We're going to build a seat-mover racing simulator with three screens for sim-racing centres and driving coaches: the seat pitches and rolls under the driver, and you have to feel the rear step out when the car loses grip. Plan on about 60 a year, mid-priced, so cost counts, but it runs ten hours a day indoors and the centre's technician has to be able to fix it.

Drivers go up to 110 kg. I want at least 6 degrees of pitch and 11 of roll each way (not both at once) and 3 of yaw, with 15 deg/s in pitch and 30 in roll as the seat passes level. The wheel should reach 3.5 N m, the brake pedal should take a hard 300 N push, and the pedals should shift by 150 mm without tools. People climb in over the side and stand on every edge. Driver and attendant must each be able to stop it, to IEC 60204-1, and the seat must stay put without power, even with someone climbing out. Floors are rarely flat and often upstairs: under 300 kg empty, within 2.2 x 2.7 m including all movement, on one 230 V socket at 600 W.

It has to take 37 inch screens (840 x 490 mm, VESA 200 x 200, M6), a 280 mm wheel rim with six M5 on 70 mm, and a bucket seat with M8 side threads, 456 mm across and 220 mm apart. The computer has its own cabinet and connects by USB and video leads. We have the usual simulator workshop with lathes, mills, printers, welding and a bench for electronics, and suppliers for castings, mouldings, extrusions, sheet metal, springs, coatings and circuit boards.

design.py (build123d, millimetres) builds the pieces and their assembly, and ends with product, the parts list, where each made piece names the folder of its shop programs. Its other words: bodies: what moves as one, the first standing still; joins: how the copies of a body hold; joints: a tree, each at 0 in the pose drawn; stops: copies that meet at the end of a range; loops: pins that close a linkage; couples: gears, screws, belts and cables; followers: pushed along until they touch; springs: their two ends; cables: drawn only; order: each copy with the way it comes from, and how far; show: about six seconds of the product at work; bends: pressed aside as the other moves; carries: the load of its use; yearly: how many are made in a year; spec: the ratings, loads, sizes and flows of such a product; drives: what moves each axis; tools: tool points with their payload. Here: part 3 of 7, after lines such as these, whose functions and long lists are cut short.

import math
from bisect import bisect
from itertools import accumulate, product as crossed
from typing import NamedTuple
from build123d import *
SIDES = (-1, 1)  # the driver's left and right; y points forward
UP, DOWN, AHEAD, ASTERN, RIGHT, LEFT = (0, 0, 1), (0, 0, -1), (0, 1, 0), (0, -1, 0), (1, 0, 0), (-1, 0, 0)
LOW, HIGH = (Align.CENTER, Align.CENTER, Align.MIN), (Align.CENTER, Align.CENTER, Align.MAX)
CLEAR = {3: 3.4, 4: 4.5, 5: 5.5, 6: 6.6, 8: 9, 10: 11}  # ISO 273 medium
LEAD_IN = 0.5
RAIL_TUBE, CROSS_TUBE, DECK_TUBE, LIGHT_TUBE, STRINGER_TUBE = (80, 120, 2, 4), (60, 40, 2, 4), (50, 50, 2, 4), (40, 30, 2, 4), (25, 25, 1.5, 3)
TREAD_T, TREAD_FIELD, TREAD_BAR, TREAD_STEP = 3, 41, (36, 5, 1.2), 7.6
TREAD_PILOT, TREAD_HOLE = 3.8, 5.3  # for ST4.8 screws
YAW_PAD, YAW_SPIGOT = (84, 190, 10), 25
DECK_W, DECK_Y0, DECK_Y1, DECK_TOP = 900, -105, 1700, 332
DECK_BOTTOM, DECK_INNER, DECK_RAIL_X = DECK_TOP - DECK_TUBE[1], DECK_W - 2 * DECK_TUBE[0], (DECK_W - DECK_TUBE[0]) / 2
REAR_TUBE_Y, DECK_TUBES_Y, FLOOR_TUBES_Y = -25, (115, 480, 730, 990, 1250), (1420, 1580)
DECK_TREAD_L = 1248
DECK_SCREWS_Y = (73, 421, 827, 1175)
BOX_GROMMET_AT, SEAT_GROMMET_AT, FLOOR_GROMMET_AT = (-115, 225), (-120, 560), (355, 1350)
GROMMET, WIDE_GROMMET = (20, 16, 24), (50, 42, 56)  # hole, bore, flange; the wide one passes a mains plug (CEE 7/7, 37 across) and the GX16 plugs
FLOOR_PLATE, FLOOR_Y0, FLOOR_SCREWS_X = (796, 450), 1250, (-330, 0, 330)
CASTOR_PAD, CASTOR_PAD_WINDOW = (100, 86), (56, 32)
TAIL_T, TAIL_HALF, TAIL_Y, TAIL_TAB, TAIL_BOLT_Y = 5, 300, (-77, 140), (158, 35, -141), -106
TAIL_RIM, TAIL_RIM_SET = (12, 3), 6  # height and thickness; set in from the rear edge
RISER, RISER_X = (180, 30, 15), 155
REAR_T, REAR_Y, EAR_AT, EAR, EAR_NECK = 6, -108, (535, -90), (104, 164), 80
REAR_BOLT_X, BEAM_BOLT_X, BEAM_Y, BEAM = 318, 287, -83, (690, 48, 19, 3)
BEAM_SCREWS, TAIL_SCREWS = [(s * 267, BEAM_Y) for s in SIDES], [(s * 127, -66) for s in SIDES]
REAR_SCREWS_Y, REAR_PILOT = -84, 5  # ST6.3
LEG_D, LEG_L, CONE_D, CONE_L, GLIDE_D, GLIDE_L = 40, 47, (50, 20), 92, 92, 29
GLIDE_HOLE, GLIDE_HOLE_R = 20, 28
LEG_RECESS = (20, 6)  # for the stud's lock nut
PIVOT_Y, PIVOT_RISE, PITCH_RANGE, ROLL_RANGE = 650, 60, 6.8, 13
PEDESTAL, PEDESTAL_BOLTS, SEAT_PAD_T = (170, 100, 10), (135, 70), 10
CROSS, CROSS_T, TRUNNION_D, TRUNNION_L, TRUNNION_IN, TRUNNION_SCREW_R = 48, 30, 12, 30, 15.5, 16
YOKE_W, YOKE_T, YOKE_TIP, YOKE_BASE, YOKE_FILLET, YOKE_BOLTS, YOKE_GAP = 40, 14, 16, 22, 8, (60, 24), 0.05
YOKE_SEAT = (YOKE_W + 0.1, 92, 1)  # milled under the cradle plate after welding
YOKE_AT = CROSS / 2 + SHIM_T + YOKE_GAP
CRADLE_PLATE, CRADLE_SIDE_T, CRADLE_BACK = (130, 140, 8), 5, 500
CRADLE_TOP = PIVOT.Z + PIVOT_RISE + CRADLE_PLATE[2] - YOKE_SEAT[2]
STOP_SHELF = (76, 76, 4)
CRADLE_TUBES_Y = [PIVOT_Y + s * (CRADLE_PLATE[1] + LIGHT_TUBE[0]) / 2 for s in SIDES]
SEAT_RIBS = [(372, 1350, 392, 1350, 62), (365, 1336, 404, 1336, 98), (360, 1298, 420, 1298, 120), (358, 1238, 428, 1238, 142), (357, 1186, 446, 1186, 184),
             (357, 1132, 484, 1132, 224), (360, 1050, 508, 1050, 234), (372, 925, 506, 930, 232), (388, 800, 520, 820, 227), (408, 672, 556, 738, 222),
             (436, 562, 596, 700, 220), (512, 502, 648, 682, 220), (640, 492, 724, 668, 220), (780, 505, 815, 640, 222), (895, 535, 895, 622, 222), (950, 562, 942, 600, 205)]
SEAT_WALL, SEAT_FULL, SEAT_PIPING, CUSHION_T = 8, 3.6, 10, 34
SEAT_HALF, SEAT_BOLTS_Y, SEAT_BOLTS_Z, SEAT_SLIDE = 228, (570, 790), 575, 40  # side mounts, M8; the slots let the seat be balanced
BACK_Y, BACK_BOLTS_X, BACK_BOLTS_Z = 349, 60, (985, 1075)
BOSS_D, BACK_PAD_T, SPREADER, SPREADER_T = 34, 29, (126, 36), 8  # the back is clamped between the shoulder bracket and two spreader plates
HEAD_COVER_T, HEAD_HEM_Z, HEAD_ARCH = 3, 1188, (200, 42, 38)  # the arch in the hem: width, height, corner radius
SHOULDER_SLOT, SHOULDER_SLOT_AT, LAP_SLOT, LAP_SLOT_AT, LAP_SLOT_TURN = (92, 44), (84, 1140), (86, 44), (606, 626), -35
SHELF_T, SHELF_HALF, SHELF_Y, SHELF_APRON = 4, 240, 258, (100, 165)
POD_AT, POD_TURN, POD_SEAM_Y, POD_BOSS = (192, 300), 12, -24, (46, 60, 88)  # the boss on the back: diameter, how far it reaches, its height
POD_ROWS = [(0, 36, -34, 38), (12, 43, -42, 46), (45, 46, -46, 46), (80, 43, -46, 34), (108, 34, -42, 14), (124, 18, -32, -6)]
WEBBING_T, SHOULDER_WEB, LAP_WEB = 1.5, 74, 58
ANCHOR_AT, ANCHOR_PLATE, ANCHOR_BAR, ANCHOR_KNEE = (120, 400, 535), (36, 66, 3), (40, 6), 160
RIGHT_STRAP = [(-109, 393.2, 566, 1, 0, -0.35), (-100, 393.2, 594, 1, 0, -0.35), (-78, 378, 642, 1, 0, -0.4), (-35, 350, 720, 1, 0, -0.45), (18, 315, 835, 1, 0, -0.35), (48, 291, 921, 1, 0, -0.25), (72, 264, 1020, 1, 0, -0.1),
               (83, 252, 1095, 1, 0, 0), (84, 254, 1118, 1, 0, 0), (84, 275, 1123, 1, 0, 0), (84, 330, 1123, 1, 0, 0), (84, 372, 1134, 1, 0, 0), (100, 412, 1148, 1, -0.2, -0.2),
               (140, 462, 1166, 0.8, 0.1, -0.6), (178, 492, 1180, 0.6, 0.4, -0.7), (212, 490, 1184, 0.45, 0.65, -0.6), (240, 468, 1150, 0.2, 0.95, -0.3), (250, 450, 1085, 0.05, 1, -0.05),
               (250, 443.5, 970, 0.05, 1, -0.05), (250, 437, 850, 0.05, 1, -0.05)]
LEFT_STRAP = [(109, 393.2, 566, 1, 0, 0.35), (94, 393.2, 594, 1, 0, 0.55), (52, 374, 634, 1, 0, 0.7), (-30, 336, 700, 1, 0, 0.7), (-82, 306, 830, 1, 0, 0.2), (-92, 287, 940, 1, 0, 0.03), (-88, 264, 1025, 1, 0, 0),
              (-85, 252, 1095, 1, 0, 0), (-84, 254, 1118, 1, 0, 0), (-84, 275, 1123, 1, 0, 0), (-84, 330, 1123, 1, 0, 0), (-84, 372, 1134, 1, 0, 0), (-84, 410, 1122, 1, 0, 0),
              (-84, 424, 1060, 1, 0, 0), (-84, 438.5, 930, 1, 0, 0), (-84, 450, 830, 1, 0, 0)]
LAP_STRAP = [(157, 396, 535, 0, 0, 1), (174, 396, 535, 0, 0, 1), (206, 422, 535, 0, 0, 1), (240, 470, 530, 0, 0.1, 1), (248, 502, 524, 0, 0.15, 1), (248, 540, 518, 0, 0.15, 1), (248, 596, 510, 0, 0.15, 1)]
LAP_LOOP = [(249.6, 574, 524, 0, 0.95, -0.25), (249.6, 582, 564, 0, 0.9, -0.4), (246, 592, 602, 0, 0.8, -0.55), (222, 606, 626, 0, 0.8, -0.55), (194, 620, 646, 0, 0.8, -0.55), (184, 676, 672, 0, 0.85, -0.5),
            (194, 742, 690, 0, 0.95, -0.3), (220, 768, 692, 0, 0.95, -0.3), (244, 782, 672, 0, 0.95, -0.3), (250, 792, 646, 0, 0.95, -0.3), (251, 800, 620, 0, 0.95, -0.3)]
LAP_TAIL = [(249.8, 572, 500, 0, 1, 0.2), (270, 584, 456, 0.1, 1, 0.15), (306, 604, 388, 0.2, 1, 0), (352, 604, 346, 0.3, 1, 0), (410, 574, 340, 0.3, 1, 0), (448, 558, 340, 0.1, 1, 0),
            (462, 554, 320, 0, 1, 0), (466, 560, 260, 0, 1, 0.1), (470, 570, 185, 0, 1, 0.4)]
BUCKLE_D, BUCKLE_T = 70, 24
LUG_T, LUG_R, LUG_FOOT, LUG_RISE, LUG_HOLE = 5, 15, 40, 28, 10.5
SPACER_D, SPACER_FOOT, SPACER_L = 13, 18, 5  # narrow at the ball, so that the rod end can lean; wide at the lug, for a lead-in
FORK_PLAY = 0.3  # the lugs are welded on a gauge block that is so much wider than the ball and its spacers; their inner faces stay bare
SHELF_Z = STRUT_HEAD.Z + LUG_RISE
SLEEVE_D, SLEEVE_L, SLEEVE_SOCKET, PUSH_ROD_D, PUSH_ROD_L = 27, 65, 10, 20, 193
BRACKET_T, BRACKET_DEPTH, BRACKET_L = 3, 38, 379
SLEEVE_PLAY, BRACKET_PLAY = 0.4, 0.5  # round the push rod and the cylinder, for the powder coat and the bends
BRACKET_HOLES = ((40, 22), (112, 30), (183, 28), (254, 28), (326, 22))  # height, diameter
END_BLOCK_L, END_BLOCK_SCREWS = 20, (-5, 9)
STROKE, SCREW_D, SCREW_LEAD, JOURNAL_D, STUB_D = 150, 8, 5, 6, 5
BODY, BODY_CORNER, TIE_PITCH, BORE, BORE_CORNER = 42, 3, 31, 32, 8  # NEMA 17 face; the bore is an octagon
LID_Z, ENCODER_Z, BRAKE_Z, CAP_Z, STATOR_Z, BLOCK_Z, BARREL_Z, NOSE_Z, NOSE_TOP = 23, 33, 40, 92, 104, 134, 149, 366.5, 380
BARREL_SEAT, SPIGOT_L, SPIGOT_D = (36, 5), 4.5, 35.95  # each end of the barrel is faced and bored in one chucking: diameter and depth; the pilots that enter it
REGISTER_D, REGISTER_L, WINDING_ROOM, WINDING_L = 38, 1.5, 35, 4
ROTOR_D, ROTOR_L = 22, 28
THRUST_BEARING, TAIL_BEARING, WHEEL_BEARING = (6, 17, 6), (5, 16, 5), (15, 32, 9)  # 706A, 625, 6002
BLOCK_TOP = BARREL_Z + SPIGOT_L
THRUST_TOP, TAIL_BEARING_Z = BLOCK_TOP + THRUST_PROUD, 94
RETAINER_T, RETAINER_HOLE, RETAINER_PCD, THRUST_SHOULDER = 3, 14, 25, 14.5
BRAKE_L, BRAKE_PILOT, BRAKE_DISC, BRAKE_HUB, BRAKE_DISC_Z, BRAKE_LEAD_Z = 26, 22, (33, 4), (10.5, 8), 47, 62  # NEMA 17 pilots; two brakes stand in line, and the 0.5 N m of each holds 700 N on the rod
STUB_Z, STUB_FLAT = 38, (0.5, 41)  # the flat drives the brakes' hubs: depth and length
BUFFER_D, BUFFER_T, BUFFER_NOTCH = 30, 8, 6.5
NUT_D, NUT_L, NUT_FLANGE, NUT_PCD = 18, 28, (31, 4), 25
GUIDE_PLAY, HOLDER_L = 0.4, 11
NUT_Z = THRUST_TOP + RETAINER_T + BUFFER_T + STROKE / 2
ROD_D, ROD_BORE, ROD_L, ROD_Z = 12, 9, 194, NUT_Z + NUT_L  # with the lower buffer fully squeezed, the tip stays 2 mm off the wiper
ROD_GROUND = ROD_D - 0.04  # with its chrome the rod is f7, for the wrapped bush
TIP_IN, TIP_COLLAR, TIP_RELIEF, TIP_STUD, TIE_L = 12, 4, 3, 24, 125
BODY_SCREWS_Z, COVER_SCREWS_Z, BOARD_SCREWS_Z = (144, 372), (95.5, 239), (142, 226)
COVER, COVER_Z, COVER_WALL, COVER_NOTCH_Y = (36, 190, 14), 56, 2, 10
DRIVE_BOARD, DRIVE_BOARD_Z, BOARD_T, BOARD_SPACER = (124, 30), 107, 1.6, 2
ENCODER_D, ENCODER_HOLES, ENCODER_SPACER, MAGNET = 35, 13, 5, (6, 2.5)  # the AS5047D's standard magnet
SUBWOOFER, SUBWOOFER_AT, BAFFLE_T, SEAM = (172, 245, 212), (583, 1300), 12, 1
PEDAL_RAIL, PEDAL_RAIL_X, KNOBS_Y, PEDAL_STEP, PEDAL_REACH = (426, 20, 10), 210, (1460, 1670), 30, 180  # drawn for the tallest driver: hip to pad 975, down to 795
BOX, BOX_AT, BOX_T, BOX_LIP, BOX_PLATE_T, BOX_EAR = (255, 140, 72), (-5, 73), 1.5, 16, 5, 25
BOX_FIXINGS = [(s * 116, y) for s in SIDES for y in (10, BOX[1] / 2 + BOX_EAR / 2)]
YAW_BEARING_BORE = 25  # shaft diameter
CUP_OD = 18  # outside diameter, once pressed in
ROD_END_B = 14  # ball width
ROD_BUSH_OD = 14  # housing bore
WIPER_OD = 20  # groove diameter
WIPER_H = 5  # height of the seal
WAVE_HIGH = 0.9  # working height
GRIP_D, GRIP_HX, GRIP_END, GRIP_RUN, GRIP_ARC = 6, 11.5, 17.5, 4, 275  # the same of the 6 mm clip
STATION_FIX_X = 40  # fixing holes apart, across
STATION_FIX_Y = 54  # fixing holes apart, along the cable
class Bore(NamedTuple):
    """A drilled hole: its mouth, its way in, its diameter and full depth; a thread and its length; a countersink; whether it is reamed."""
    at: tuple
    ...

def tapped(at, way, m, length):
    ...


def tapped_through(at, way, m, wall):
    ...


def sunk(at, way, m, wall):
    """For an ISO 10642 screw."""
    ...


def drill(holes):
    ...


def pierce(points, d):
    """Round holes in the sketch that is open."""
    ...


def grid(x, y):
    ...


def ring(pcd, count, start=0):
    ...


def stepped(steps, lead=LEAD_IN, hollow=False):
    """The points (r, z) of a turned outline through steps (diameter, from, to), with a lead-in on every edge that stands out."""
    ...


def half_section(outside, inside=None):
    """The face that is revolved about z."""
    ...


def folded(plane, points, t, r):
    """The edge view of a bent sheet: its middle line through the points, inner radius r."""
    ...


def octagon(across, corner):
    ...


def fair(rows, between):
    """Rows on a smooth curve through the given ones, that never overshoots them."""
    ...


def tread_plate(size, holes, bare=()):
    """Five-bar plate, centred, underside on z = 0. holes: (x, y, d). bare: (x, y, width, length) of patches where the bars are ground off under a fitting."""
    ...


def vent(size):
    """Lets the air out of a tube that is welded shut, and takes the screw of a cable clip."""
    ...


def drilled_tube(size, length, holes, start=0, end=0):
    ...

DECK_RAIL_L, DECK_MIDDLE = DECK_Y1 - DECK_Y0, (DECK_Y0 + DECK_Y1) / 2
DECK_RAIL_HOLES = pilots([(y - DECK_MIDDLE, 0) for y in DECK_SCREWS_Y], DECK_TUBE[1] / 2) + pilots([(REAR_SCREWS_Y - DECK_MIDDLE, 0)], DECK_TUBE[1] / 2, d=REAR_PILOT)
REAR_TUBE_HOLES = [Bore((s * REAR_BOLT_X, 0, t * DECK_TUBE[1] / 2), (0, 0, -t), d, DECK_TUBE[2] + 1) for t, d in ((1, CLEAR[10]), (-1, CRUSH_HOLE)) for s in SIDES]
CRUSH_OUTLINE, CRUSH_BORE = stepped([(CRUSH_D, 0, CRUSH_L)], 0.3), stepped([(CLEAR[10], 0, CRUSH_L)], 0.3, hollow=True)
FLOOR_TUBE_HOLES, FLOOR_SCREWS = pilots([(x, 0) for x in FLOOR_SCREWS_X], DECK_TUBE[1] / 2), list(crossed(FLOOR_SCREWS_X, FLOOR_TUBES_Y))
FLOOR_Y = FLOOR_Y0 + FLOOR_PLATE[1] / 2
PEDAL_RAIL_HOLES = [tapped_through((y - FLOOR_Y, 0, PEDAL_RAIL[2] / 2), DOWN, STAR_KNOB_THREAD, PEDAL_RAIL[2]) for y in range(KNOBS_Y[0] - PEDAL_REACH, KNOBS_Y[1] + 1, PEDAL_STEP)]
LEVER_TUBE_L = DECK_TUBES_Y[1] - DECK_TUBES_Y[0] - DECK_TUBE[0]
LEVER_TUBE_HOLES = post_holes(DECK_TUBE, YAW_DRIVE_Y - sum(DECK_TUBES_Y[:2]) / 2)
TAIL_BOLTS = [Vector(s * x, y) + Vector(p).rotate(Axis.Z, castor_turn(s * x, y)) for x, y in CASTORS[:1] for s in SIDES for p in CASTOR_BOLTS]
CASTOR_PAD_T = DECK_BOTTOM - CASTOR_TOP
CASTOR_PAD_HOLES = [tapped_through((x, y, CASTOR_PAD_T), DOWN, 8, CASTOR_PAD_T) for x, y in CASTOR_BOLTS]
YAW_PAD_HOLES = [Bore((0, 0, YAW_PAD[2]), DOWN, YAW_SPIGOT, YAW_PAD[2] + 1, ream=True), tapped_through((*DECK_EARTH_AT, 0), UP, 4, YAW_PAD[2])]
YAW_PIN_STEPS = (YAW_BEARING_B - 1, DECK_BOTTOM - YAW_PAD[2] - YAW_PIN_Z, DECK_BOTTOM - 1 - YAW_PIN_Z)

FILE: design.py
YAW_PIN_OUTLINE = stepped([(YAW_BEARING_BORE, 0, YAW_PIN_STEPS[0]), (33, *YAW_PIN_STEPS[:2]), (YAW_SPIGOT - 0.03, *YAW_PIN_STEPS[1:])])
YAW_PIN_HOLES = [tapped((0, 0, 0), UP, 10, 20), tapped((0, 0, YAW_PIN_STEPS[2]), DOWN, 10, 20)]
SEAT_PAD = (PEDESTAL[0], DECK_TUBES_Y[2] - DECK_TUBES_Y[1] - DECK_TUBE[0])
SEAT_PAD_Y = (DECK_TUBES_Y[1] + DECK_TUBES_Y[2]) / 2
SEAT_PAD_HOLES = [tapped_through((x, y + PIVOT_Y - SEAT_PAD_Y, SEAT_PAD_T), DOWN, 10, SEAT_PAD_T) for x, y in grid(*PEDESTAL_BOLTS)]
DECK_TREAD_SCREWS = list(crossed((-DECK_RAIL_X, DECK_RAIL_X), DECK_SCREWS_Y))
EAR_HOLES = [tapped_through((s * EAR_AT[0], EAR_AT[1], REAR_T), DOWN, 10, REAR_T) for s in SIDES]
BEAM_TAPS, TAIL_TAPS = ([tapped_through((x, y, t), DOWN, 5, t) for x, y in points] for points, t in ((BEAM_SCREWS, REAR_T), (TAIL_SCREWS, TAIL_T)))
LEG_OUTLINE, LEG_BORE = stepped([(LEG_D, 0, LEG_L)], 1), stepped([(CLEAR[10], 0, LEG_L - LEG_RECESS[1]), (LEG_RECESS[0], LEG_L - LEG_RECESS[1], LEG_L)], hollow=True)
CONE_OUTLINE = [(CONE_D[1] / 2, 0), (CONE_D[0] / 2, CONE_L - 22), (CONE_D[0] / 2, CONE_L - 4), (CONE_D[0] / 2 - 4, CONE_L)]
CONE_BORE = stepped([(CLEAR[10], 0, CONE_L)], hollow=True)
GLIDE_OUTLINE = [(GLIDE_D / 2 - 1, 0), (GLIDE_D / 2, 1), (GLIDE_D / 2, GLIDE_L - 8), (GLIDE_D / 2 - 8, GLIDE_L)]
GLIDE_HOLES = [tapped_through((0, 0, GLIDE_L), DOWN, 10, GLIDE_L), Bore((0, GLIDE_HOLE_R - 4, GLIDE_L), DOWN, GLIDE_HOLE, GLIDE_L + 1)]


def make_deck_rail():
    return drilled_tube(DECK_TUBE, DECK_RAIL_L, DECK_RAIL_HOLES)


def make_cross_tube():
    return drilled_tube(DECK_TUBE, DECK_INNER, vent(DECK_TUBE))


def make_rear_tube():
    return drilled_tube(DECK_TUBE, DECK_INNER, REAR_TUBE_HOLES)


def make_crush_sleeve():
    with BuildPart() as sleeve:
        revolve(half_section(CRUSH_OUTLINE, CRUSH_BORE), Axis.Z)
    return sleeve.part


def make_floor_tube():
    return drilled_tube(DECK_TUBE, DECK_INNER, FLOOR_TUBE_HOLES)


def make_lever_tube():
    return drilled_tube(DECK_TUBE, LEVER_TUBE_L, LEVER_TUBE_HOLES)


def make_pedal_rail():
    with BuildPart() as rail:
        Box(*PEDAL_RAIL)
        drill(PEDAL_RAIL_HOLES)
    return rail.part


def make_riser():
    with BuildPart() as riser:
        Box(*RISER)
    return riser.part


def tail_edge(end):
    """The right half of the tail plate's rear edge."""
    root, tip, tip_y = TAIL_TAB
    return [(tip, tip_y), (root, TAIL_Y[0]), (end, TAIL_Y[0])]


def make_tail_rim():
    """Stiffens the tail plate's rear edge; it hangs from z = 0."""
    high, t = TAIL_RIM
    half = tail_edge(TAIL_HALF - 12)
    with BuildPart() as rim:
        extrude(folded(Plane.XY, [*[(-x, y) for x, y in half[::-1]], *half], t, t), high, dir=DOWN)
    return rim.part


def make_tail_plate():
    with BuildPart() as plate:
        with BuildSketch() as outline:
            half = [*tail_edge(TAIL_HALF), (TAIL_HALF, TAIL_Y[1])]
            Polygon(*half, *[(-x, y) for x, y in half[::-1]], align=None)
            fillet(outline.vertices(), 12)
            with Locations((0, 35)):
                RectangleRounded(250, 160, 20, mode=Mode.SUBTRACT)
            pierce([(0, TAIL_BOLT_Y)], CLEAR[10])
            pierce(TAIL_BOLTS, CLEAR[8])
        extrude(amount=TAIL_T)
        drill(TAIL_TAPS)
    return plate.part


def make_castor_pad():
    with BuildPart() as pad:
        with BuildSketch():
            RectangleRounded(*CASTOR_PAD, 10)
            RectangleRounded(*CASTOR_PAD_WINDOW, 10, mode=Mode.SUBTRACT)
        extrude(amount=CASTOR_PAD_T)
        drill(CASTOR_PAD_HOLES)
    return pad.part


def make_yaw_pad():
    with BuildPart() as pad:
        with BuildSketch():
            RectangleRounded(*YAW_PAD[:2], 10)
        extrude(amount=YAW_PAD[2])
        drill(YAW_PAD_HOLES)
    return pad.part


def make_yaw_pin():
    with BuildPart() as pin:
        revolve(half_section(YAW_PIN_OUTLINE), Axis.Z)
        drill(YAW_PIN_HOLES)
    return pin.part


def make_seat_pad():
    with BuildPart() as pad:
        with BuildSketch():
            RectangleRounded(*SEAT_PAD, 5)
            RectangleRounded(100, 150, 20, mode=Mode.SUBTRACT)
        extrude(amount=SEAT_PAD_T)
        drill(SEAT_PAD_HOLES)
    return pad.part


def make_deck_tread():
    grommets = (BOX_GROMMET_AT, WIDE_GROMMET), (SEAT_GROMMET_AT, GROMMET)
    holes = [(x, y, TREAD_HOLE) for x, y in DECK_TREAD_SCREWS] + [(x, y + PIVOT_Y, CLEAR[10]) for x, y in grid(*PEDESTAL_BOLTS)]
    holes += [(x + BOX_AT[0], y + BOX_AT[1], TREAD_PILOT) for x, y in BOX_FIXINGS] + [(*p, size[0]) for p, size in grommets]
    bare = [(0, PIVOT_Y, *PEDESTAL[:2]), (BOX_AT[0], BOX_AT[1] + BOX_EAR / 2, BOX[0], BOX[1] + BOX_EAR), *[(*p, size[2], size[2]) for p, size in grommets]]
    return tread_plate((DECK_W, DECK_TREAD_L), *([(x, y - DECK_TREAD_L / 2, *rest) for x, y, *rest in rows] for rows in (holes, bare)))


def make_grommet(hole, bore, flange, plate=TREAD_T):
    """A nylon bushing; its flange seats on z = 0, and four arms snap behind the plate."""
    r, barb = hole / 2 - 0.1, -plate - 0.1
    with BuildPart() as bushing:
        revolve(half_section([(r - 0.5, -10), (r + 0.6, barb), (r, barb), (r, 0), (flange / 2, 0), (flange / 2 - 1, 1.6)], [(r - 1.2, -10), (r - 1.2, -1), (bore / 2, 0), (bore / 2, 1.6)]), Axis.Z)
        with Locations((0, 0, -1)):
            with PolarLocations(r, 4):
                Box(6, 3, 10, align=HIGH, mode=Mode.SUBTRACT)
    return bushing.part


def make_floor_plate():
    with BuildPart() as plate:
        with BuildSketch():
            with Locations((0, FLOOR_Y)):
                RectangleRounded(*FLOOR_PLATE, 6)
                with GridLocations(2 * PEDAL_RAIL_X, 0, 2, 1):  # the pedal rails and their welds stand in these
                    RectangleRounded(PEDAL_RAIL[1] + 10, PEDAL_RAIL[0] + 2, 3, mode=Mode.SUBTRACT)
            pierce(FLOOR_SCREWS, TREAD_HOLE)
            pierce([FLOOR_GROMMET_AT], WIDE_GROMMET[0])
        extrude(amount=TREAD_T)
    return plate.part


def make_rear_plate():
    """Carries the struts' lugs, and in its two ears the outriggers."""
    with BuildPart() as plate:
        with BuildSketch() as outline:
            with Locations((0, (REAR_Y - 1) / 2)):
                Rectangle(DECK_W, -REAR_Y - 1)
            with Locations((0, REAR_Y + EAR_NECK / 2)):
                Rectangle(2 * EAR_AT[0], EAR_NECK)
            with Locations(*[(s * EAR_AT[0], EAR_AT[1]) for s in SIDES]):
                SlotOverall(EAR[1], EAR[0], rotation=90)
            fillet(outline.vertices().filter_by(lambda v: abs(abs(v.X) - DECK_W / 2) < 0.1 and v.Y > -2), 4)
            pierce([(s * x, y) for s in SIDES for x, y in ((REAR_BOLT_X, REAR_TUBE_Y), (BEAM_BOLT_X, BEAM_Y))], CLEAR[10])
            pierce([(s * DECK_RAIL_X, REAR_SCREWS_Y) for s in SIDES], 7)
        extrude(amount=REAR_T)
        drill(EAR_HOLES + BEAM_TAPS)
    return plate.part


def make_strut_beam():
    length, wide, high, t = BEAM
    with BuildPart() as beam:
        extrude(folded(Plane.YZ, [((t - wide) / 2, high), ((t - wide) / 2, t / 2), ((wide - t) / 2, t / 2), ((wide - t) / 2, high)], t, t), length / 2, both=True)
        with Locations(*[(s * BEAM_BOLT_X, 0, 0) for s in SIDES]):
            Hole(CLEAR[10] / 2)
        with Locations(*[(x, y - BEAM_Y) for x, y in BEAM_SCREWS]):
            Hole(CLEAR[5] / 2)
    return beam.part


def make_lug():
    """Two of them take a rod end's bolt; the origin is on the bolt."""
    with BuildPart() as lug:
        with BuildSketch():
            with BuildLine():
                Polyline((LUG_R, 0), (LUG_FOOT / 2, -LUG_RISE), (-LUG_FOOT / 2, -LUG_RISE), (-LUG_R, 0))
                ThreePointArc((-LUG_R, 0), (0, LUG_R), (LUG_R, 0))
            make_face()
            pierce([(0, 0)], LUG_HOLE)
        extrude(amount=LUG_T)
    return lug.part


def make_outrigger_leg():
    with BuildPart() as leg:
        revolve(half_section(LEG_OUTLINE, LEG_BORE), Axis.Z)
    return leg.part


def make_outrigger_cone():
    with BuildPart() as cone:
        revolve(half_section(CONE_OUTLINE, CONE_BORE), Axis.Z)
    return cone.part


def make_glide():
    """Stands just clear of the base, and bears when someone steps on the deck's corner."""
    with BuildPart() as glide:
        revolve(half_section(GLIDE_OUTLINE), Axis.Z)
        drill(GLIDE_HOLES)
    return glide.part


# ---------------------------------------------------------------- Cross joint and cradle
YOKE_BOLT_POINTS, YOKE_HALF = grid(*YOKE_BOLTS), YOKE_AT + YOKE_T
PEDESTAL_HOLES = [sunk((x, y, 0), UP, 8, PEDESTAL[2]) for x, y in YOKE_BOLT_POINTS]
CROSS_HOLES = [Bore(Vector(way) * (-CROSS / 2), way, TRUNNION_D, TRUNNION_IN + 1, ream=True) for way in (RIGHT, LEFT, AHEAD, ASTERN)]
TRUNNION_SCREWS = ring(2 * TRUNNION_SCREW_R, 4)
CROSS_HOLES += [Bore((x, y, CROSS_T / 2), DOWN, 4.2, CROSS_T / 2 + 1, 5, CROSS_T / 2 - 2) for x, y in TRUNNION_SCREWS]
CUP_SEAT = CUP_OD - 0.03  # R6, for a drawn cup in aluminium
YOKE_HOLES = [Bore((s * YOKE_HALF, 0, 0), (-s, 0, 0), CUP_SEAT, deep, sink=CUP_OD + 2 * LEAD_IN, ream=s < 0) for s, deep in zip(SIDES, (2 * YOKE_HALF + 2, LEAD_IN))]  # one reamer passes both arms
YOKE_HOLES += [tapped((x, -PIVOT_RISE, z), AHEAD, 8, 20) for x, z in YOKE_BOLT_POINTS]
YOKE_HOLES += [Bore((s * TRUNNION_SCREW_R, -PIVOT_RISE, 0), AHEAD, 7, YOKE_BASE + 2) for s in SIDES]  # for the key of the trunnions' set screws
STATION_SCREWS = grid(STATION_FIX_X, STATION_FIX_Y)[::3]
STOP_SHELF_HOLES = [tapped_through((x, y, 0), DOWN, 4, STOP_SHELF[2]) for x, y in STATION_SCREWS]


def make_pedestal():
    with BuildPart() as plate:
        with BuildSketch():
            RectangleRounded(*PEDESTAL[:2], 12)
            pierce(grid(*PEDESTAL_BOLTS), CLEAR[10])
        extrude(amount=PEDESTAL[2])
        drill(PEDESTAL_HOLES)
    return plate.part


def cross_outline():
    with BuildSketch() as outline:
        Polygon(*octagon(CROSS, 10), align=None)
    return outline.sketch


def make_cross():
    with BuildPart() as cross:
        extrude(cross_outline(), CROSS_T / 2, both=True)
        drill(CROSS_HOLES)
    return cross.part


def yoke_outline():
    half = [(YOKE_HALF, -PIVOT_RISE), (YOKE_HALF, YOKE_TIP), (YOKE_AT, YOKE_TIP), (YOKE_AT, YOKE_BASE - PIVOT_RISE)]
    with BuildSketch() as outline:
        Polygon(*half, *[(-x, y) for x, y in half[::-1]], align=None)
        fillet(outline.vertices().group_by(Axis.Y)[1], YOKE_FILLET)
        chamfer(outline.vertices().group_by(Axis.Y)[-1], 1)
    return outline.sketch


def make_yoke_block():
    """A fork in one piece, so that one cut gives its gap and one reamer both its seats. These lie on x."""
    with BuildPart() as block:
        extrude(yoke_outline(), YOKE_W / 2, both=True)
        drill(YOKE_HOLES)
    return block.part


def seat(d, mouth, floor):
    """A bore along z with a lead-in at its mouth."""
    with Locations(Plane((0, 0, mouth), z_dir=UP if floor > mouth else DOWN)):
        Cylinder(d / 2, abs(floor - mouth), align=LOW, mode=Mode.SUBTRACT)
        Cone(d / 2 + LEAD_IN, d / 2, LEAD_IN, align=LOW, mode=Mode.SUBTRACT)

def yoke_seat():
    with BuildSketch() as outline:
        RectangleRounded(*YOKE_SEAT[:2], 6)
    return outline.sketch


def make_cradle_plate(seated=True):
    with BuildPart() as plate:
        with BuildSketch():
            RectangleRounded(*CRADLE_PLATE[:2], 4)
            pierce([(y, x) for x, y in YOKE_BOLT_POINTS], CLEAR[8])
        extrude(amount=CRADLE_PLATE[2])
        if seated:
            extrude(yoke_seat(), YOKE_SEAT[2], mode=Mode.SUBTRACT)
    return plate.part


def make_stop_shelf():
    with BuildPart() as shelf:
        with BuildSketch() as outline:
            Rectangle(*STOP_SHELF[:2])
            fillet(outline.vertices().group_by(Axis.X)[0], 8)
        extrude(amount=-STOP_SHELF[2])
        drill(STOP_SHELF_HOLES)
    return shelf.part


def make_cradle_tube():
    return drilled_tube(LIGHT_TUBE, 2 * SEAT_HALF, vent(LIGHT_TUBE))


def make_cradle_side():
    """Drawn in the product's y and z."""
    low, top, back, anchor_z = CRADLE_TOP - LIGHT_TUBE[1] - 6, SEAT_BOLTS_Z + 20, CRADLE_BACK, ANCHOR_AT[2]
    with BuildPart() as side:
        with BuildSketch() as outline:
            Polygon((back, anchor_z - 26), (CRADLE_TUBES_Y[0] - 34, low), (CRADLE_TUBES_Y[1] + 34, low), (SEAT_BOLTS_Y[1] + 42, top - 40), (SEAT_BOLTS_Y[1] + 42, top),
                    (SEAT_BOLTS_Y[0] - 44, top), (back, anchor_z + 26), align=None)
            fillet(outline.vertices(), 6)
            with Locations(*[(y, SEAT_BOLTS_Z) for y in SEAT_BOLTS_Y]):
                SlotCenterToCenter(SEAT_SLIDE, CLEAR[8], mode=Mode.SUBTRACT)
            with Locations((PIVOT_Y + 20, 522)):
                SlotOverall(190, 56, mode=Mode.SUBTRACT)
        extrude(amount=CRADLE_SIDE_T)
    return side.part


def make_anchor_bar():
    """Runs round the back of the seat and takes the harness. Drawn in the product's coordinates."""
    (x, y, z), (high, t) = ANCHOR_AT, ANCHOR_BAR
    half = [(ANCHOR_KNEE, y + t / 2), (SEAT_HALF - t / 2, CRADLE_BACK), (SEAT_HALF - t / 2, CRADLE_BACK + high)]
    with BuildPart() as bar:
        extrude(folded(Plane.XY.offset(z), [*[(-u, v) for u, v in half[::-1]], *half], t, t), high / 2, both=True)
        with Locations(*[Plane((s * x, y, z), z_dir=ASTERN) for s in SIDES]):
            Hole(CLEAR[10] / 2, t)
    return bar.part


def make_shoulder_bracket():
    """A shelf for the struts' lugs and the rear speakers, and an apron that is screwed to the shell. Drawn in the product's coordinates."""
    half, drop = SHELF_APRON
    z, y = SHELF_Z + SHELF_T / 2, BACK_Y - SHELF_T / 2
    with BuildPart() as bracket:
        extrude(folded(Plane.YZ, [(SHELF_Y, z), (y, z), (y, z - drop)], SHELF_T, SHELF_T), SHELF_HALF, both=True)
        with BuildSketch(Plane.XZ.offset(-BACK_Y)):
            for s in SIDES:
                Polygon((s * SHELF_HALF, z - 30), (s * half, z - drop), (s * SHELF_HALF, z - drop), align=None)
        extrude(amount=SHELF_T, dir=ASTERN, mode=Mode.SUBTRACT)
        fillet(bracket.edges().filter_by(Axis.Z).group_by(Axis.Y)[0], 14)
        with Locations(*[Plane((s * BACK_BOLTS_X, BACK_Y, h), z_dir=AHEAD) for s in SIDES for h in BACK_BOLTS_Z]):
            Hole(CLEAR[8] / 2, SHELF_T)
        with Locations(*[(s * POD_AT[0], POD_AT[1], SHELF_Z + SHELF_T) for s in SIDES]):
            Hole(CLEAR[6] / 2, SHELF_T)
    return bracket.part


# ---------------------------------------------------------------- Seat, harness and speakers
def seat_curve(rib, inset, reach=1.0, count=12):
    """Points at even steps across a rib, inset from the shell's outside; reach: the share of the way to the rim."""
    y, z, rim_y, rim_z, half = rib
    spine, out = Vector(0, y, z), Vector(0, rim_y - y, rim_z - z)
    fine = [spine + Vector((half - inset) * math.copysign(abs(math.cos(t)) ** (2 / SEAT_FULL), math.cos(t)), 0, 0) + out - out.normalized() * (out.length - inset) * abs(math.sin(t)) ** (2 / SEAT_FULL)
            for t in (math.pi * k / 200 for k in range(201))]
    run = [0, *accumulate((b - a).length for a, b in zip(fine, fine[1:]))]
    spots = [(min(bisect(run, s := run[-1] * (0.5 + reach * (k / count - 0.5))), 200) - 1, s) for k in range(count + 1)]
    return [fine[i] + (fine[i + 1] - fine[i]) * ((s - run[i]) / (run[i + 1] - run[i])) for i, s in spots], out.normalized()


def even_spline(points):
    return Edge.make_spline(points, parameters=list(range(len(points))))


def seat_section(rib):
    (outer, out), (inner, _) = seat_curve(rib, 0), seat_curve(rib, SEAT_WALL)
    piping = [Edge.make_three_point_arc(a, (a + b) / 2 + out * 2 * SEAT_PIPING, b) for a, b in ((outer[-1], inner[-1]), (inner[0], outer[0]))]
    return Wire([even_spline(outer), piping[0], even_spline(inner[::-1]), piping[1]])


def seat_threads():
    return [Bore((s * SEAT_HALF, y, SEAT_BOLTS_Z), (-s, 0, 0), 8, 14, 8, 14) for s in SIDES for y in SEAT_BOLTS_Y]


BACK_HOLES = [Bore((s * BACK_BOLTS_X, BACK_Y, z), AHEAD, CLEAR[8], BACK_PAD_T) for s in SIDES for z in BACK_BOLTS_Z]
SPREADER_PLANES = [Plane((s * BACK_BOLTS_X, BACK_Y + BACK_PAD_T, sum(BACK_BOLTS_Z) / 2), x_dir=UP, z_dir=AHEAD) for s in SIDES]
SPREADER_HOLES = [tapped_through((z - sum(BACK_BOLTS_Z) / 2, 0, SPREADER_T), DOWN, 8, SPREADER_T) for z in BACK_BOLTS_Z]


def make_spreader_plate():
    with BuildPart() as plate:
        with BuildSketch():
            SlotOverall(*SPREADER)
        extrude(amount=SPREADER_T)
        drill(SPREADER_HOLES)
    return plate.part


def make_seat_shell():
    """Drawn in the product's coordinates."""
    with BuildPart() as shell:
        add(Solid.make_loft([seat_section(rib) for rib in fair(SEAT_RIBS, 2)]))
        with BuildSketch(Plane.XZ.offset(-BACK_Y)):
            with Locations(*[(s * SHOULDER_SLOT_AT[0], SHOULDER_SLOT_AT[1]) for s in SIDES]):
                RectangleRounded(*SHOULDER_SLOT, 9)
        extrude(amount=50, dir=AHEAD, mode=Mode.SUBTRACT)
        with BuildSketch(Plane.YZ):
            with Locations(LAP_SLOT_AT):
                RectangleRounded(*LAP_SLOT, 12, rotation=LAP_SLOT_TURN)
        extrude(amount=SEAT_HALF + 20, both=True, mode=Mode.SUBTRACT)
        for holes, high in ((seat_threads(), 22), (BACK_HOLES, BACK_PAD_T)):  # bosses round the inserts, and pads that level the back
            with Locations(*[Plane(hole.at, z_dir=hole.way) for hole in holes]):
                Cylinder(BOSS_D / 2, high, align=LOW)
            drill(holes)
    return shell.part


def cushion(ribs, reach):
    sections, rows = [], fair(ribs, 2)
    for k, rib in enumerate(rows):
        back, out = seat_curve(rib, SEAT_WALL, reach, 8)
        swell = CUSHION_T * (0.35 if k in (0, len(rows) - 1) else 1)
        face = [p + out * swell * f for p, f in zip(back, (0, 0.85, 1, 1, 1, 1, 1, 0.85, 0))]
        sections.append(Wire([even_spline(back), even_spline(face[::-1])]))
    with BuildPart() as pad:
        add(Solid.make_loft(sections))
    return pad.part


def make_seat_cushion():
    """It is held by hook-and-loop tape, and hollowed over the spreader plates."""
    with BuildPart() as pad:
        add(cushion([fair(SEAT_RIBS, 4)[21], *SEAT_RIBS[6:15]], 0.5))
        with Locations(*[plane.offset(SPREADER_T + 1) for plane in SPREADER_PLANES]):
            Box(SPREADER[0] + 12, SPREADER[1] + 4, BACK_PAD_T + SPREADER_T, align=HIGH, mode=Mode.SUBTRACT)
    return pad.part


def make_head_cushion():
    return cushion(SEAT_RIBS[1:5], 0.62)


def make_head_cover():
    """The cloth is drawn over the head rest like a cap; behind, it ends in an arched hem."""
    sections = []
    for rib in fair(SEAT_RIBS, 2):
        (back, _), (face, _) = seat_curve(rib, -0.3), seat_curve(rib, -HEAD_COVER_T)
        sections.append(Wire([even_spline(back), Edge.make_line(back[-1], face[-1]), even_spline(face[::-1]), Edge.make_line(face[0], back[0])]))
    with BuildPart() as cover:
        add(Solid.make_loft(sections))
        split(bisect_by=Plane.XY.offset(HEAD_HEM_Z))
        with BuildSketch(Plane.XZ.offset(-BACK_Y)):
            with Locations((0, HEAD_HEM_Z)):
                RectangleRounded(HEAD_ARCH[0], 2 * HEAD_ARCH[1], HEAD_ARCH[2])
        extrude(amount=50, dir=AHEAD, mode=Mode.SUBTRACT)
    return cover.part


def stations(rows):
    """A plane at each station of a strap: x across the webbing, z along it."""
    points = [Vector(row[:3]) for row in rows]
    ways = [(points[min(k + 1, len(rows) - 1)] - points[max(k - 1, 0)]).normalized() for k in range(len(rows))]
    return [Plane(p, x_dir=Vector(row[3:]) - way * way.dot(Vector(row[3:])), z_dir=way) for p, way, row in zip(points, ways, rows)]


def sided(rows, side):
    return [(side * x, y, z, side * u, v, w) for x, y, z, u, v, w in rows]


def webbing(rows, wide):
    with BuildPart() as strap:
        add(Solid.make_loft([plane * Wire.make_rect(wide, WEBBING_T) for plane in stations(fair(rows, 3))]))
    return strap.part


def make_right_strap():
    return webbing(RIGHT_STRAP, SHOULDER_WEB)


def make_left_strap():
    return webbing(LEFT_STRAP, SHOULDER_WEB)


def make_lap_strap(side):
    return webbing(sided(LAP_STRAP, side), LAP_WEB)


def make_lap_loop(side):
    return webbing(sided(LAP_LOOP, side), LAP_WEB - 6)


def make_lap_tail():
    return webbing(LAP_TAIL, LAP_WEB - 8)


def make_adjuster(wide, gap):
    """A ladder lock round the webbing, which runs along z."""
    with BuildPart() as adjuster:
        Box(wide + 12, gap + 4, 32)
        fillet(adjuster.edges().filter_by(Axis.Y), 4)
        Box(wide + 3, gap, 32, mode=Mode.SUBTRACT)
        with Locations((0, 0, -7), (0, 0, 7)):
            Box(wide + 3, gap + 4, 9, mode=Mode.SUBTRACT)
    return adjuster.part


def make_tongue():
    """The webbing's end lies at the origin; it points along z."""
    with BuildPart() as tongue:
        with BuildSketch(Plane.XZ) as outline:
            Polygon((-34, -8), (34, -8), (34, 8), (13, 16), (13, 40), (0, 48), (-13, 40), (-13, 16), (-34, 8), align=None)
            fillet(outline.vertices(), 3)
            pierce([(0, 33)], 10)
        extrude(amount=3, dir=AHEAD)
    return tongue.part


def make_buckle():
    """Cam buckle with its turn lever; the webbing's end lies at the origin."""
    with BuildPart() as buckle:
        with Locations(Plane((0, 0, BUCKLE_D / 2 + 8), z_dir=AHEAD)):
            Cylinder(BUCKLE_D / 2, BUCKLE_T - 8, align=LOW)
            fillet(buckle.edges().sort_by(Axis.Y)[-1], 5)
            Cylinder(15, BUCKLE_T, align=LOW)
            Box(BUCKLE_D - 8, 14, BUCKLE_T - 2, align=LOW)
        with Locations((0, 1.5, 2)):
            Box(44, 3, 24)
    return buckle.part


def make_anchor_plate():
    """The bolt is at the origin; the webbing leaves along y."""
    reach, wide, t = ANCHOR_PLATE
    with BuildPart() as plate:
        with BuildSketch():
            Circle(15)
            with Locations((0, reach)):
                RectangleRounded(wide, 16, 4)
            make_hull()
            pierce([(0, 0)], CLEAR[10])
        extrude(amount=t)
    return plate.part


def pod_form(inset):
    with BuildPart() as form:
        for z, half, back, front in fair(POD_ROWS, 2):
            with BuildSketch(Plane.XY.offset(z)):
                with Locations((0, (back + front) / 2)):
                    RectangleRounded(2 * (half - inset), front - back - 2 * inset, 0.8 * min(half, (front - back) / 2) - inset)
        loft()
    return form.part


def make_speaker():
    """Satellite speaker; it sounds toward +y."""
    with BuildPart() as pod:
        add(pod_form(0))
        with Locations((0, POD_SEAM_Y, 0)):  # seam of the back cover
            Box(200, SEAM, 200, align=LOW, mode=Mode.SUBTRACT)
        add(pod_form(SEAM))
        with Locations(Plane((0, 30, 48), z_dir=AHEAD)):  # the driver and its trim ring
            Cylinder(33, 19, align=LOW)
            with Locations((0, 0, 12)):
                Cone(10, 28, 7, align=LOW, mode=Mode.SUBTRACT)
        with Locations(Plane((0, POD_SEAM_Y - SEAM, POD_BOSS[2]), z_dir=ASTERN)):
            Cylinder(POD_BOSS[0] / 2, POD_BOSS[1] + POD_SEAM_Y - SEAM, align=LOW)
        fillet(pod.faces().filter_by(Plane.XZ).sort_by(Axis.Y)[0].edges(), 5)
        drill([Bore((0, 0, 0), UP, 6, 12)])
    return pod.part


# ---------------------------------------------------------------- Electric cylinder. The pieces of its body are drawn at their heights on the axis; the drive board lies toward -x
TIES = grid(TIE_PITCH, TIE_PITCH)
TIE_SEAT_Z, NOSE_SEAT_Z = ENCODER_Z + 3.5, NOSE_TOP - 3.5
BARREL_L = NOSE_Z - BARREL_Z
BARREL_BORE = stepped([(BARREL_SEAT[0], BARREL_Z, BARREL_Z + BARREL_SEAT[1]), (BORE - 2, BARREL_Z + BARREL_SEAT[1], NOSE_Z - BARREL_SEAT[1]), (BARREL_SEAT[0], NOSE_Z - BARREL_SEAT[1], NOSE_Z)], hollow=True)
BARREL_HOLES = [tapped((x, y, z), way, 3, 15) for x, y in TIES for z, way in ((BARREL_Z, UP), (NOSE_Z, DOWN))]
BARREL_HOLES += [tapped_through((-BODY / 2, 0, z), RIGHT, 3, (BODY - BORE) / 2) for z in (BOARD_SCREWS_Z[1], COVER_SCREWS_Z[1])]
BRACKET_SCREWS = [(0, z) for z in BODY_SCREWS_Z] + [(x, END_BLOCK_L / 2) for x in END_BLOCK_SCREWS]
BLOCK_HOLES = [tapped((0, s * BODY / 2, BODY_SCREWS_Z[0]), (0, -s, 0), 4, 8) for s in SIDES] + [tapped((-BODY / 2, 0, BOARD_SCREWS_Z[0]), RIGHT, 3, 7)]
RETAINER_SCREWS = ring(RETAINER_PCD, 4, 45)
RETAINER_TAPS = [tapped((x, y, BLOCK_TOP), DOWN, 3, 8) for x, y in RETAINER_SCREWS]
NOSE_HOLES = [tapped((0, s * BODY / 2, BODY_SCREWS_Z[1]), (0, -s, 0), 4, 8) for s in SIDES]
CAP_HOLES = [tapped((-BODY / 2, 0, COVER_SCREWS_Z[0]), RIGHT, 3, 7)]
ENCODER_TAPS = [tapped_through((0, s * ENCODER_HOLES, ENCODER_Z), UP, 3, BRAKE_Z - ENCODER_Z) for s in SIDES]
ROOM_L, LEAD_NOTCH, SENSOR_ROOM, SHOULDER_HOLE, TIE_HEAD_ROOM, COVER_NOTCH = WINDING_L + 1, 8, 18, 12, 6, 6
COVER_NOTCHES = ((COVER_NOTCH_Y, COVER_NOTCH), (-COVER_NOTCH_Y, 3))  # for the bus cable and the encoder's lead: place and depth
WAVE_Z = TAIL_BEARING_Z - WAVE_HIGH  # the tail bearing floats on its wave washer
BUSH_Z, WIPER_Z = NOSE_Z - SPIGOT_L, NOSE_TOP - WIPER_H
RETAINER_HOLES = [sunk((x, y, RETAINER_T), DOWN, 3, RETAINER_T) for x, y in RETAINER_SCREWS]
NUT_SCREWS = ring(NUT_PCD, 4, 45)
GUIDE_L = NUT_L - NUT_FLANGE[1]
HOLDER_OUTLINE, HOLDER_BORE = stepped([(NUT_FLANGE[0], 0, HOLDER_L)]), stepped([(ROD_D, 0, HOLDER_L)], 0.3, hollow=True)
HOLDER_HOLES = [tapped_through((x, y, 0), UP, 3, HOLDER_L) for x, y in NUT_SCREWS]
ROD_OUTLINE, ROD_INSIDE = stepped([(ROD_GROUND, 0, ROD_L)], 0.3), [(ROD_BORE / 2, 0), (ROD_BORE / 2, ROD_L - TIP_IN - 2), (5, ROD_L - TIP_IN - 2), (5, ROD_L)]  # M12 x 1 below, M10 x 1 above
TIP_FLATS, TIP_NECKS = 13, ((8.6, -2, 0), (7.8, TIP_COLLAR, TIP_COLLAR + TIP_RELIEF))  # the threads' reliefs: diameter, from, to
TIP_OUTLINE = [(4.2, -TIP_IN), (5, 0.8 - TIP_IN), (5, 0), (6.5, 0), (7.6, 0.6), (7.6, TIP_COLLAR - 0.6), (6.5, TIP_COLLAR), (5, TIP_COLLAR), (5, TIP_COLLAR + TIP_STUD - 1), (4, TIP_COLLAR + TIP_STUD)]
ROTOR_Z = (STATOR_Z + BLOCK_Z - ROTOR_L) / 2
ROTOR_SPACER_L = THRUST_TOP - 2 * THRUST_BEARING[2] - ROTOR_Z - ROTOR_L
ROTOR_SPACER_OUTLINE, ROTOR_SPACER_BORE = stepped([(9.5, 0, ROTOR_SPACER_L)], 0.3), stepped([(JOURNAL_D + 0.1, 0, ROTOR_SPACER_L)], 0.3, hollow=True)
SCREW_TOP, STUB_TOP = NUT_Z + STROKE / 2 + NUT_L + 6, TAIL_BEARING_Z + TAIL_BEARING[2]
END_BLOCK_HOLES = [tapped_through((0, 0, END_BLOCK_L), DOWN, 10, END_BLOCK_L)] + [tapped((x, s * BODY / 2, END_BLOCK_L / 2), (0, -s, 0), 4, 8) for s in SIDES for x in END_BLOCK_SCREWS]
END_BLOCK_HOLES += [tapped((-BODY / 2, COVER_NOTCH_Y - GRIP_HX, END_BLOCK_L / 2), RIGHT, 5, 10)]  # for the cord grip
BRACKET_HALF = (BODY + BRACKET_PLAY) / 2 + BRACKET_T
BRACKET_WINDOWS = [Bore((BRACKET_HALF, 0, z), LEFT, d, BRACKET_T + 1) for z, d in BRACKET_HOLES]
SLEEVE_OUTLINE = stepped([(SLEEVE_D, 0, SLEEVE_L)], 1)
SLEEVE_BORE = stepped([(PUSH_ROD_D + SLEEVE_PLAY, 0, SLEEVE_SOCKET), (10.5, SLEEVE_SOCKET, SLEEVE_L)], hollow=True)
PUSH_ROD_OUTLINE = stepped([(PUSH_ROD_D, 0, PUSH_ROD_L)], 1)
PUSH_ROD_HOLES = [tapped((0, 0, 0), UP, 10, 30), tapped((0, 0, PUSH_ROD_L), DOWN, 10, 30)]
SPACER_OUTLINE = [(SPACER_D / 2, 0), (SPACER_FOOT / 2, 1.5), (SPACER_FOOT / 2, SPACER_L - LEAD_IN), (SPACER_FOOT / 2 - LEAD_IN, SPACER_L)]  # the ball's side lies on z = 0
SPACER_BORE, FORK_HALF = stepped([(10.2, 0, SPACER_L)], 0.2, hollow=True), (ROD_END_B + FORK_PLAY) / 2 + SPACER_L
COVER_SCREWS = [(0, z - COVER_Z - COVER[1] / 2) for z in COVER_SCREWS_Z]


def body_outline(z=0):
    with BuildSketch(Plane.XY.offset(z)) as outline:
        Polygon(*octagon(BODY, BODY_CORNER), align=None)
    return outline.sketch


def through_ties(top, bottom):
    with Locations(*[(x, y, top) for x, y in TIES]):
        Hole(CLEAR[3] / 2, top - bottom)


def make_barrel():
    """An extrusion. Its eight-sided bore keeps the piston from turning; the seats in its ends line up the bearings and the rod bush."""
    with BuildPart() as barrel:
        with BuildSketch(Plane.XY.offset(BARREL_Z)):
            Polygon(*octagon(BODY, BODY_CORNER), align=None)
            Polygon(*octagon(BORE, BORE_CORNER), align=None, mode=Mode.SUBTRACT)
        extrude(amount=BARREL_L)
        revolve(half_section(BARREL_BORE), Axis.Z, mode=Mode.SUBTRACT)
        drill(BARREL_HOLES)
    return barrel.part


def make_bearing_block():
    with BuildPart() as block:
        extrude(body_outline(BLOCK_Z), BARREL_Z - BLOCK_Z)
        with Locations((0, 0, BARREL_Z)):  # pilot in the barrel
            Cylinder(SPIGOT_D / 2, SPIGOT_L, align=LOW)
        with Locations((0, 0, BLOCK_Z)):  # pilot in the stator
            Cylinder(REGISTER_D / 2 - 0.02, REGISTER_L, align=HIGH)
        with Locations((0, 0, BLOCK_Z - REGISTER_L)):
            Cylinder(WINDING_ROOM / 2, REGISTER_L + ROOM_L, align=LOW, mode=Mode.SUBTRACT)
        seat(THRUST_BEARING[1], BLOCK_TOP, THRUST_TOP - 2 * THRUST_BEARING[2])
        with Locations((0, 0, BLOCK_TOP)):
            Hole(THRUST_SHOULDER / 2)
        through_ties(BARREL_Z, BLOCK_Z)
        drill(BLOCK_HOLES + RETAINER_TAPS)
    return block.part


def make_motor_cap():
    with BuildPart() as cap:
        extrude(body_outline(CAP_Z), STATOR_Z - CAP_Z)
        with Locations((0, 0, STATOR_Z)):  # pilot in the stator
            Cylinder(REGISTER_D / 2 - 0.02, REGISTER_L, align=LOW)
        with Locations((0, 0, STATOR_Z - ROOM_L)):
            Cylinder(WINDING_ROOM / 2, REGISTER_L + ROOM_L, align=LOW, mode=Mode.SUBTRACT)
            with Locations((-BODY / 2, 0, 0)):  # way out for the motor's leads
                Box(BODY / 3, LEAD_NOTCH, REGISTER_L + ROOM_L, align=LOW, mode=Mode.SUBTRACT)
        with Locations((0, 0, CAP_Z)):  # pilot in the brake
            Cylinder(BRAKE_PILOT / 2 - 0.02, REGISTER_L, align=HIGH)
        seat(TAIL_BEARING[1], STUB_TOP, WAVE_Z)
        with Locations((0, 0, WAVE_Z)):
            Hole(SHOULDER_HOLE / 2)
        through_ties(STATOR_Z, CAP_Z)
        drill(CAP_HOLES)
    return cap.part


def make_holding_brake():
    """Springs close it and its coil opens it. The coil lies toward the motor, away from the encoder."""
    with BuildPart() as brake:
        extrude(body_outline(BRAKE_Z), BRAKE_L)
        with BuildSketch(Plane.XY.offset(BRAKE_DISC_Z + BRAKE_DISC[1])):  # seam between the coil's case and the disc's
            Rectangle(BODY, BODY)
            Polygon(*octagon(BODY - SEAM, BODY_CORNER), align=None, mode=Mode.SUBTRACT)
        extrude(amount=SEAM / 2, mode=Mode.SUBTRACT)
        with Locations((0, 0, BRAKE_Z), (0, 0, BRAKE_Z + BRAKE_L)):
            Cylinder(BRAKE_PILOT / 2, 2 * REGISTER_L + 0.2, mode=Mode.SUBTRACT)
        with Locations((0, 0, BRAKE_DISC_Z)):
            Cylinder(BRAKE_DISC[0] / 2 + 1, BRAKE_DISC[1] + 0.2, mode=Mode.SUBTRACT)
            Hole(BRAKE_HUB[0] / 2 + 0.5)
        through_ties(BRAKE_Z + BRAKE_L, BRAKE_Z)
    return brake.part


def make_brake_disc():
    """The disc floats on its hub, and is drawn in one with it."""
    with BuildPart() as disc:
        with Locations((0, 0, BRAKE_DISC_Z)):
            for d, high in (BRAKE_DISC, BRAKE_HUB):
                Cylinder(d / 2, high)
        with BuildSketch(Plane.XY.offset(BRAKE_DISC_Z)):
            Circle(STUB_D / 2 + 0.02)
            with Locations((STUB_D - STUB_FLAT[0] + 0.02, 0)):
                Rectangle(STUB_D, STUB_D, mode=Mode.SUBTRACT)
        extrude(amount=BRAKE_HUB[1], both=True, mode=Mode.SUBTRACT)
    return disc.part


def make_encoder_plate():
    """Takes the heads of the tie screws, and carries the encoder behind the brake."""
    with BuildPart() as plate:
        extrude(body_outline(ENCODER_Z), BRAKE_Z - ENCODER_Z)
        with Locations((0, 0, BRAKE_Z)):  # pilot in the brake
            Cylinder(BRAKE_PILOT / 2 - 0.02, REGISTER_L, align=LOW)
            Hole(SENSOR_ROOM / 2)
        through_ties(BRAKE_Z, ENCODER_Z)
        with Locations(*[(x, y, ENCODER_Z) for x, y in TIES]):
            Cylinder(TIE_HEAD_ROOM / 2, TIE_SEAT_Z - ENCODER_Z, align=LOW, mode=Mode.SUBTRACT)
        drill(ENCODER_TAPS)
    return plate.part


def make_nose():
    with BuildPart() as nose:
        extrude(body_outline(NOSE_Z), NOSE_TOP - NOSE_Z)
        with Locations((0, 0, NOSE_Z)):  # pilot in the barrel
            Cylinder(SPIGOT_D / 2, SPIGOT_L, align=HIGH)
        seat(WIPER_OD, NOSE_TOP, WIPER_Z)
        seat(ROD_BUSH_OD, WIPER_Z, BUSH_Z)
        through_ties(NOSE_TOP, NOSE_Z)
        with Locations(*[(x, y, NOSE_TOP) for x, y in TIES]):
            Hole(TIE_HEAD_ROOM / 2, NOSE_TOP - NOSE_SEAT_Z)
        drill(NOSE_HOLES)
    return nose.part


def make_encoder_lid():
    """Clamps an encoder board to its seat."""
    with BuildPart() as lid:
        extrude(body_outline(LID_Z), ENCODER_Z - LID_Z)
        with Locations((0, 0, LID_Z + 2)):
            Cylinder(ENCODER_D / 2 + 0.5, ENCODER_Z - LID_Z, align=LOW, mode=Mode.SUBTRACT)
            with Locations((-BODY / 2, 0, 1.5)):  # way out for the encoder's lead
                Box(10, LEAD_NOTCH, ENCODER_Z - LID_Z, align=LOW, mode=Mode.SUBTRACT)
        with Locations(*[(0, s * ENCODER_HOLES, LID_Z) for s in SIDES]):
            Cylinder(3.4, ENCODER_Z - BOARD_T - LID_Z, align=LOW)
            Hole(CLEAR[3] / 2)
    return lid.part


def cover_outline():
    with BuildSketch() as outline:
        RectangleRounded(*COVER[:2], 3)
    return outline.sketch


def cover_room():
    """The pocket of the board cover; its upper end is left solid for a screw."""
    with BuildSketch() as room:
        with Locations((0, -5)):
            RectangleRounded(COVER[0] - 2 * COVER_WALL, COVER[1] - 2 * COVER_WALL - 10, 3.2)
    return room.sketch


def make_board_cover():
    """Its open side lies on z = 0; y runs along the cylinder."""
    wide, long, high = COVER
    with BuildPart() as cover:
        extrude(cover_outline(), -high)
        extrude(cover_room(), COVER_WALL - high, mode=Mode.SUBTRACT)
        for x, deep in COVER_NOTCHES:
            with Locations((x, -long / 2, 0)):
                Box(COVER_NOTCH, 10, 2 * deep, mode=Mode.SUBTRACT)
        with Locations(*COVER_SCREWS):
            Hole(CLEAR[3] / 2)
    return cover.part


def make_retainer():
    with BuildPart() as retainer:
        with BuildSketch():
            Polygon(*octagon(BORE - 0.6, BORE_CORNER), align=None)
            pierce([(0, 0)], RETAINER_HOLE)
        extrude(amount=RETAINER_T)
        drill(RETAINER_HOLES)
    return retainer.part


def make_end_buffer():
    """The heads of the nut's screws pass into its notches, so that it gives 5 mm before they reach the retainer."""
    with BuildPart() as buffer:
        with BuildSketch():
            Circle(BUFFER_D / 2)
            pierce([(0, 0)], ROD_D + 0.5)
            with PolarLocations(BUFFER_D / 2, len(NUT_SCREWS), 45):
                SlotCenterToCenter(BUFFER_D - NUT_PCD, BUFFER_NOTCH, mode=Mode.SUBTRACT)
        extrude(amount=BUFFER_T)
    return buffer.part


def guide_outline():
    with BuildSketch() as outline:
        Polygon(*octagon(BORE - GUIDE_PLAY, BORE_CORNER), align=None)
    return outline.sketch


def make_piston():
    with BuildPart() as piston:
        extrude(guide_outline(), GUIDE_L)
        seat(NUT_D + 0.1, GUIDE_L, 0)
        with Locations(*[(x, y, GUIDE_L) for x, y in NUT_SCREWS]):
            Hole(CLEAR[3] / 2)
    return piston.part


def make_rod_holder():
    with BuildPart() as holder:
        revolve(half_section(HOLDER_OUTLINE, HOLDER_BORE), Axis.Z)
        drill(HOLDER_HOLES)
    return holder.part


def make_piston_rod():
    with BuildPart() as rod:
        revolve(half_section(ROD_OUTLINE, ROD_INSIDE), Axis.Z)
    return rod.part


def make_rod_tip():
    with BuildPart() as tip:
        revolve(half_section(TIP_OUTLINE), Axis.Z)
        for d, low, high in TIP_NECKS:
            revolve(half_section([(6, low), (6, high)], [(d / 2, low), (d / 2, high)]), Axis.Z, mode=Mode.SUBTRACT)
        with BuildSketch():  # a spanner holds it here while the lock nut is tightened
            RegularPolygon(TIP_FLATS / 2, 6, major_radius=False)
        extrude(amount=TIP_COLLAR + TIP_STUD, both=True, mode=Mode.INTERSECT)
    return tip.part


def make_rotor_spacer():
    with BuildPart() as spacer:
        revolve(half_section(ROTOR_SPACER_OUTLINE, ROTOR_SPACER_BORE), Axis.Z)
    return spacer.part


def make_ball_screw():
    with BuildPart() as screw:
        revolve(half_section(stepped([(STUB_D, STUB_Z, STUB_TOP), (JOURNAL_D, STUB_TOP, THRUST_TOP), (SCREW_D, THRUST_TOP, SCREW_TOP)], 0.3)), Axis.Z)
        with Locations((STUB_D - STUB_FLAT[0], 0, STUB_Z)):
            Box(STUB_D, STUB_D, STUB_FLAT[1], align=LOW, mode=Mode.SUBTRACT)
    return screw.part
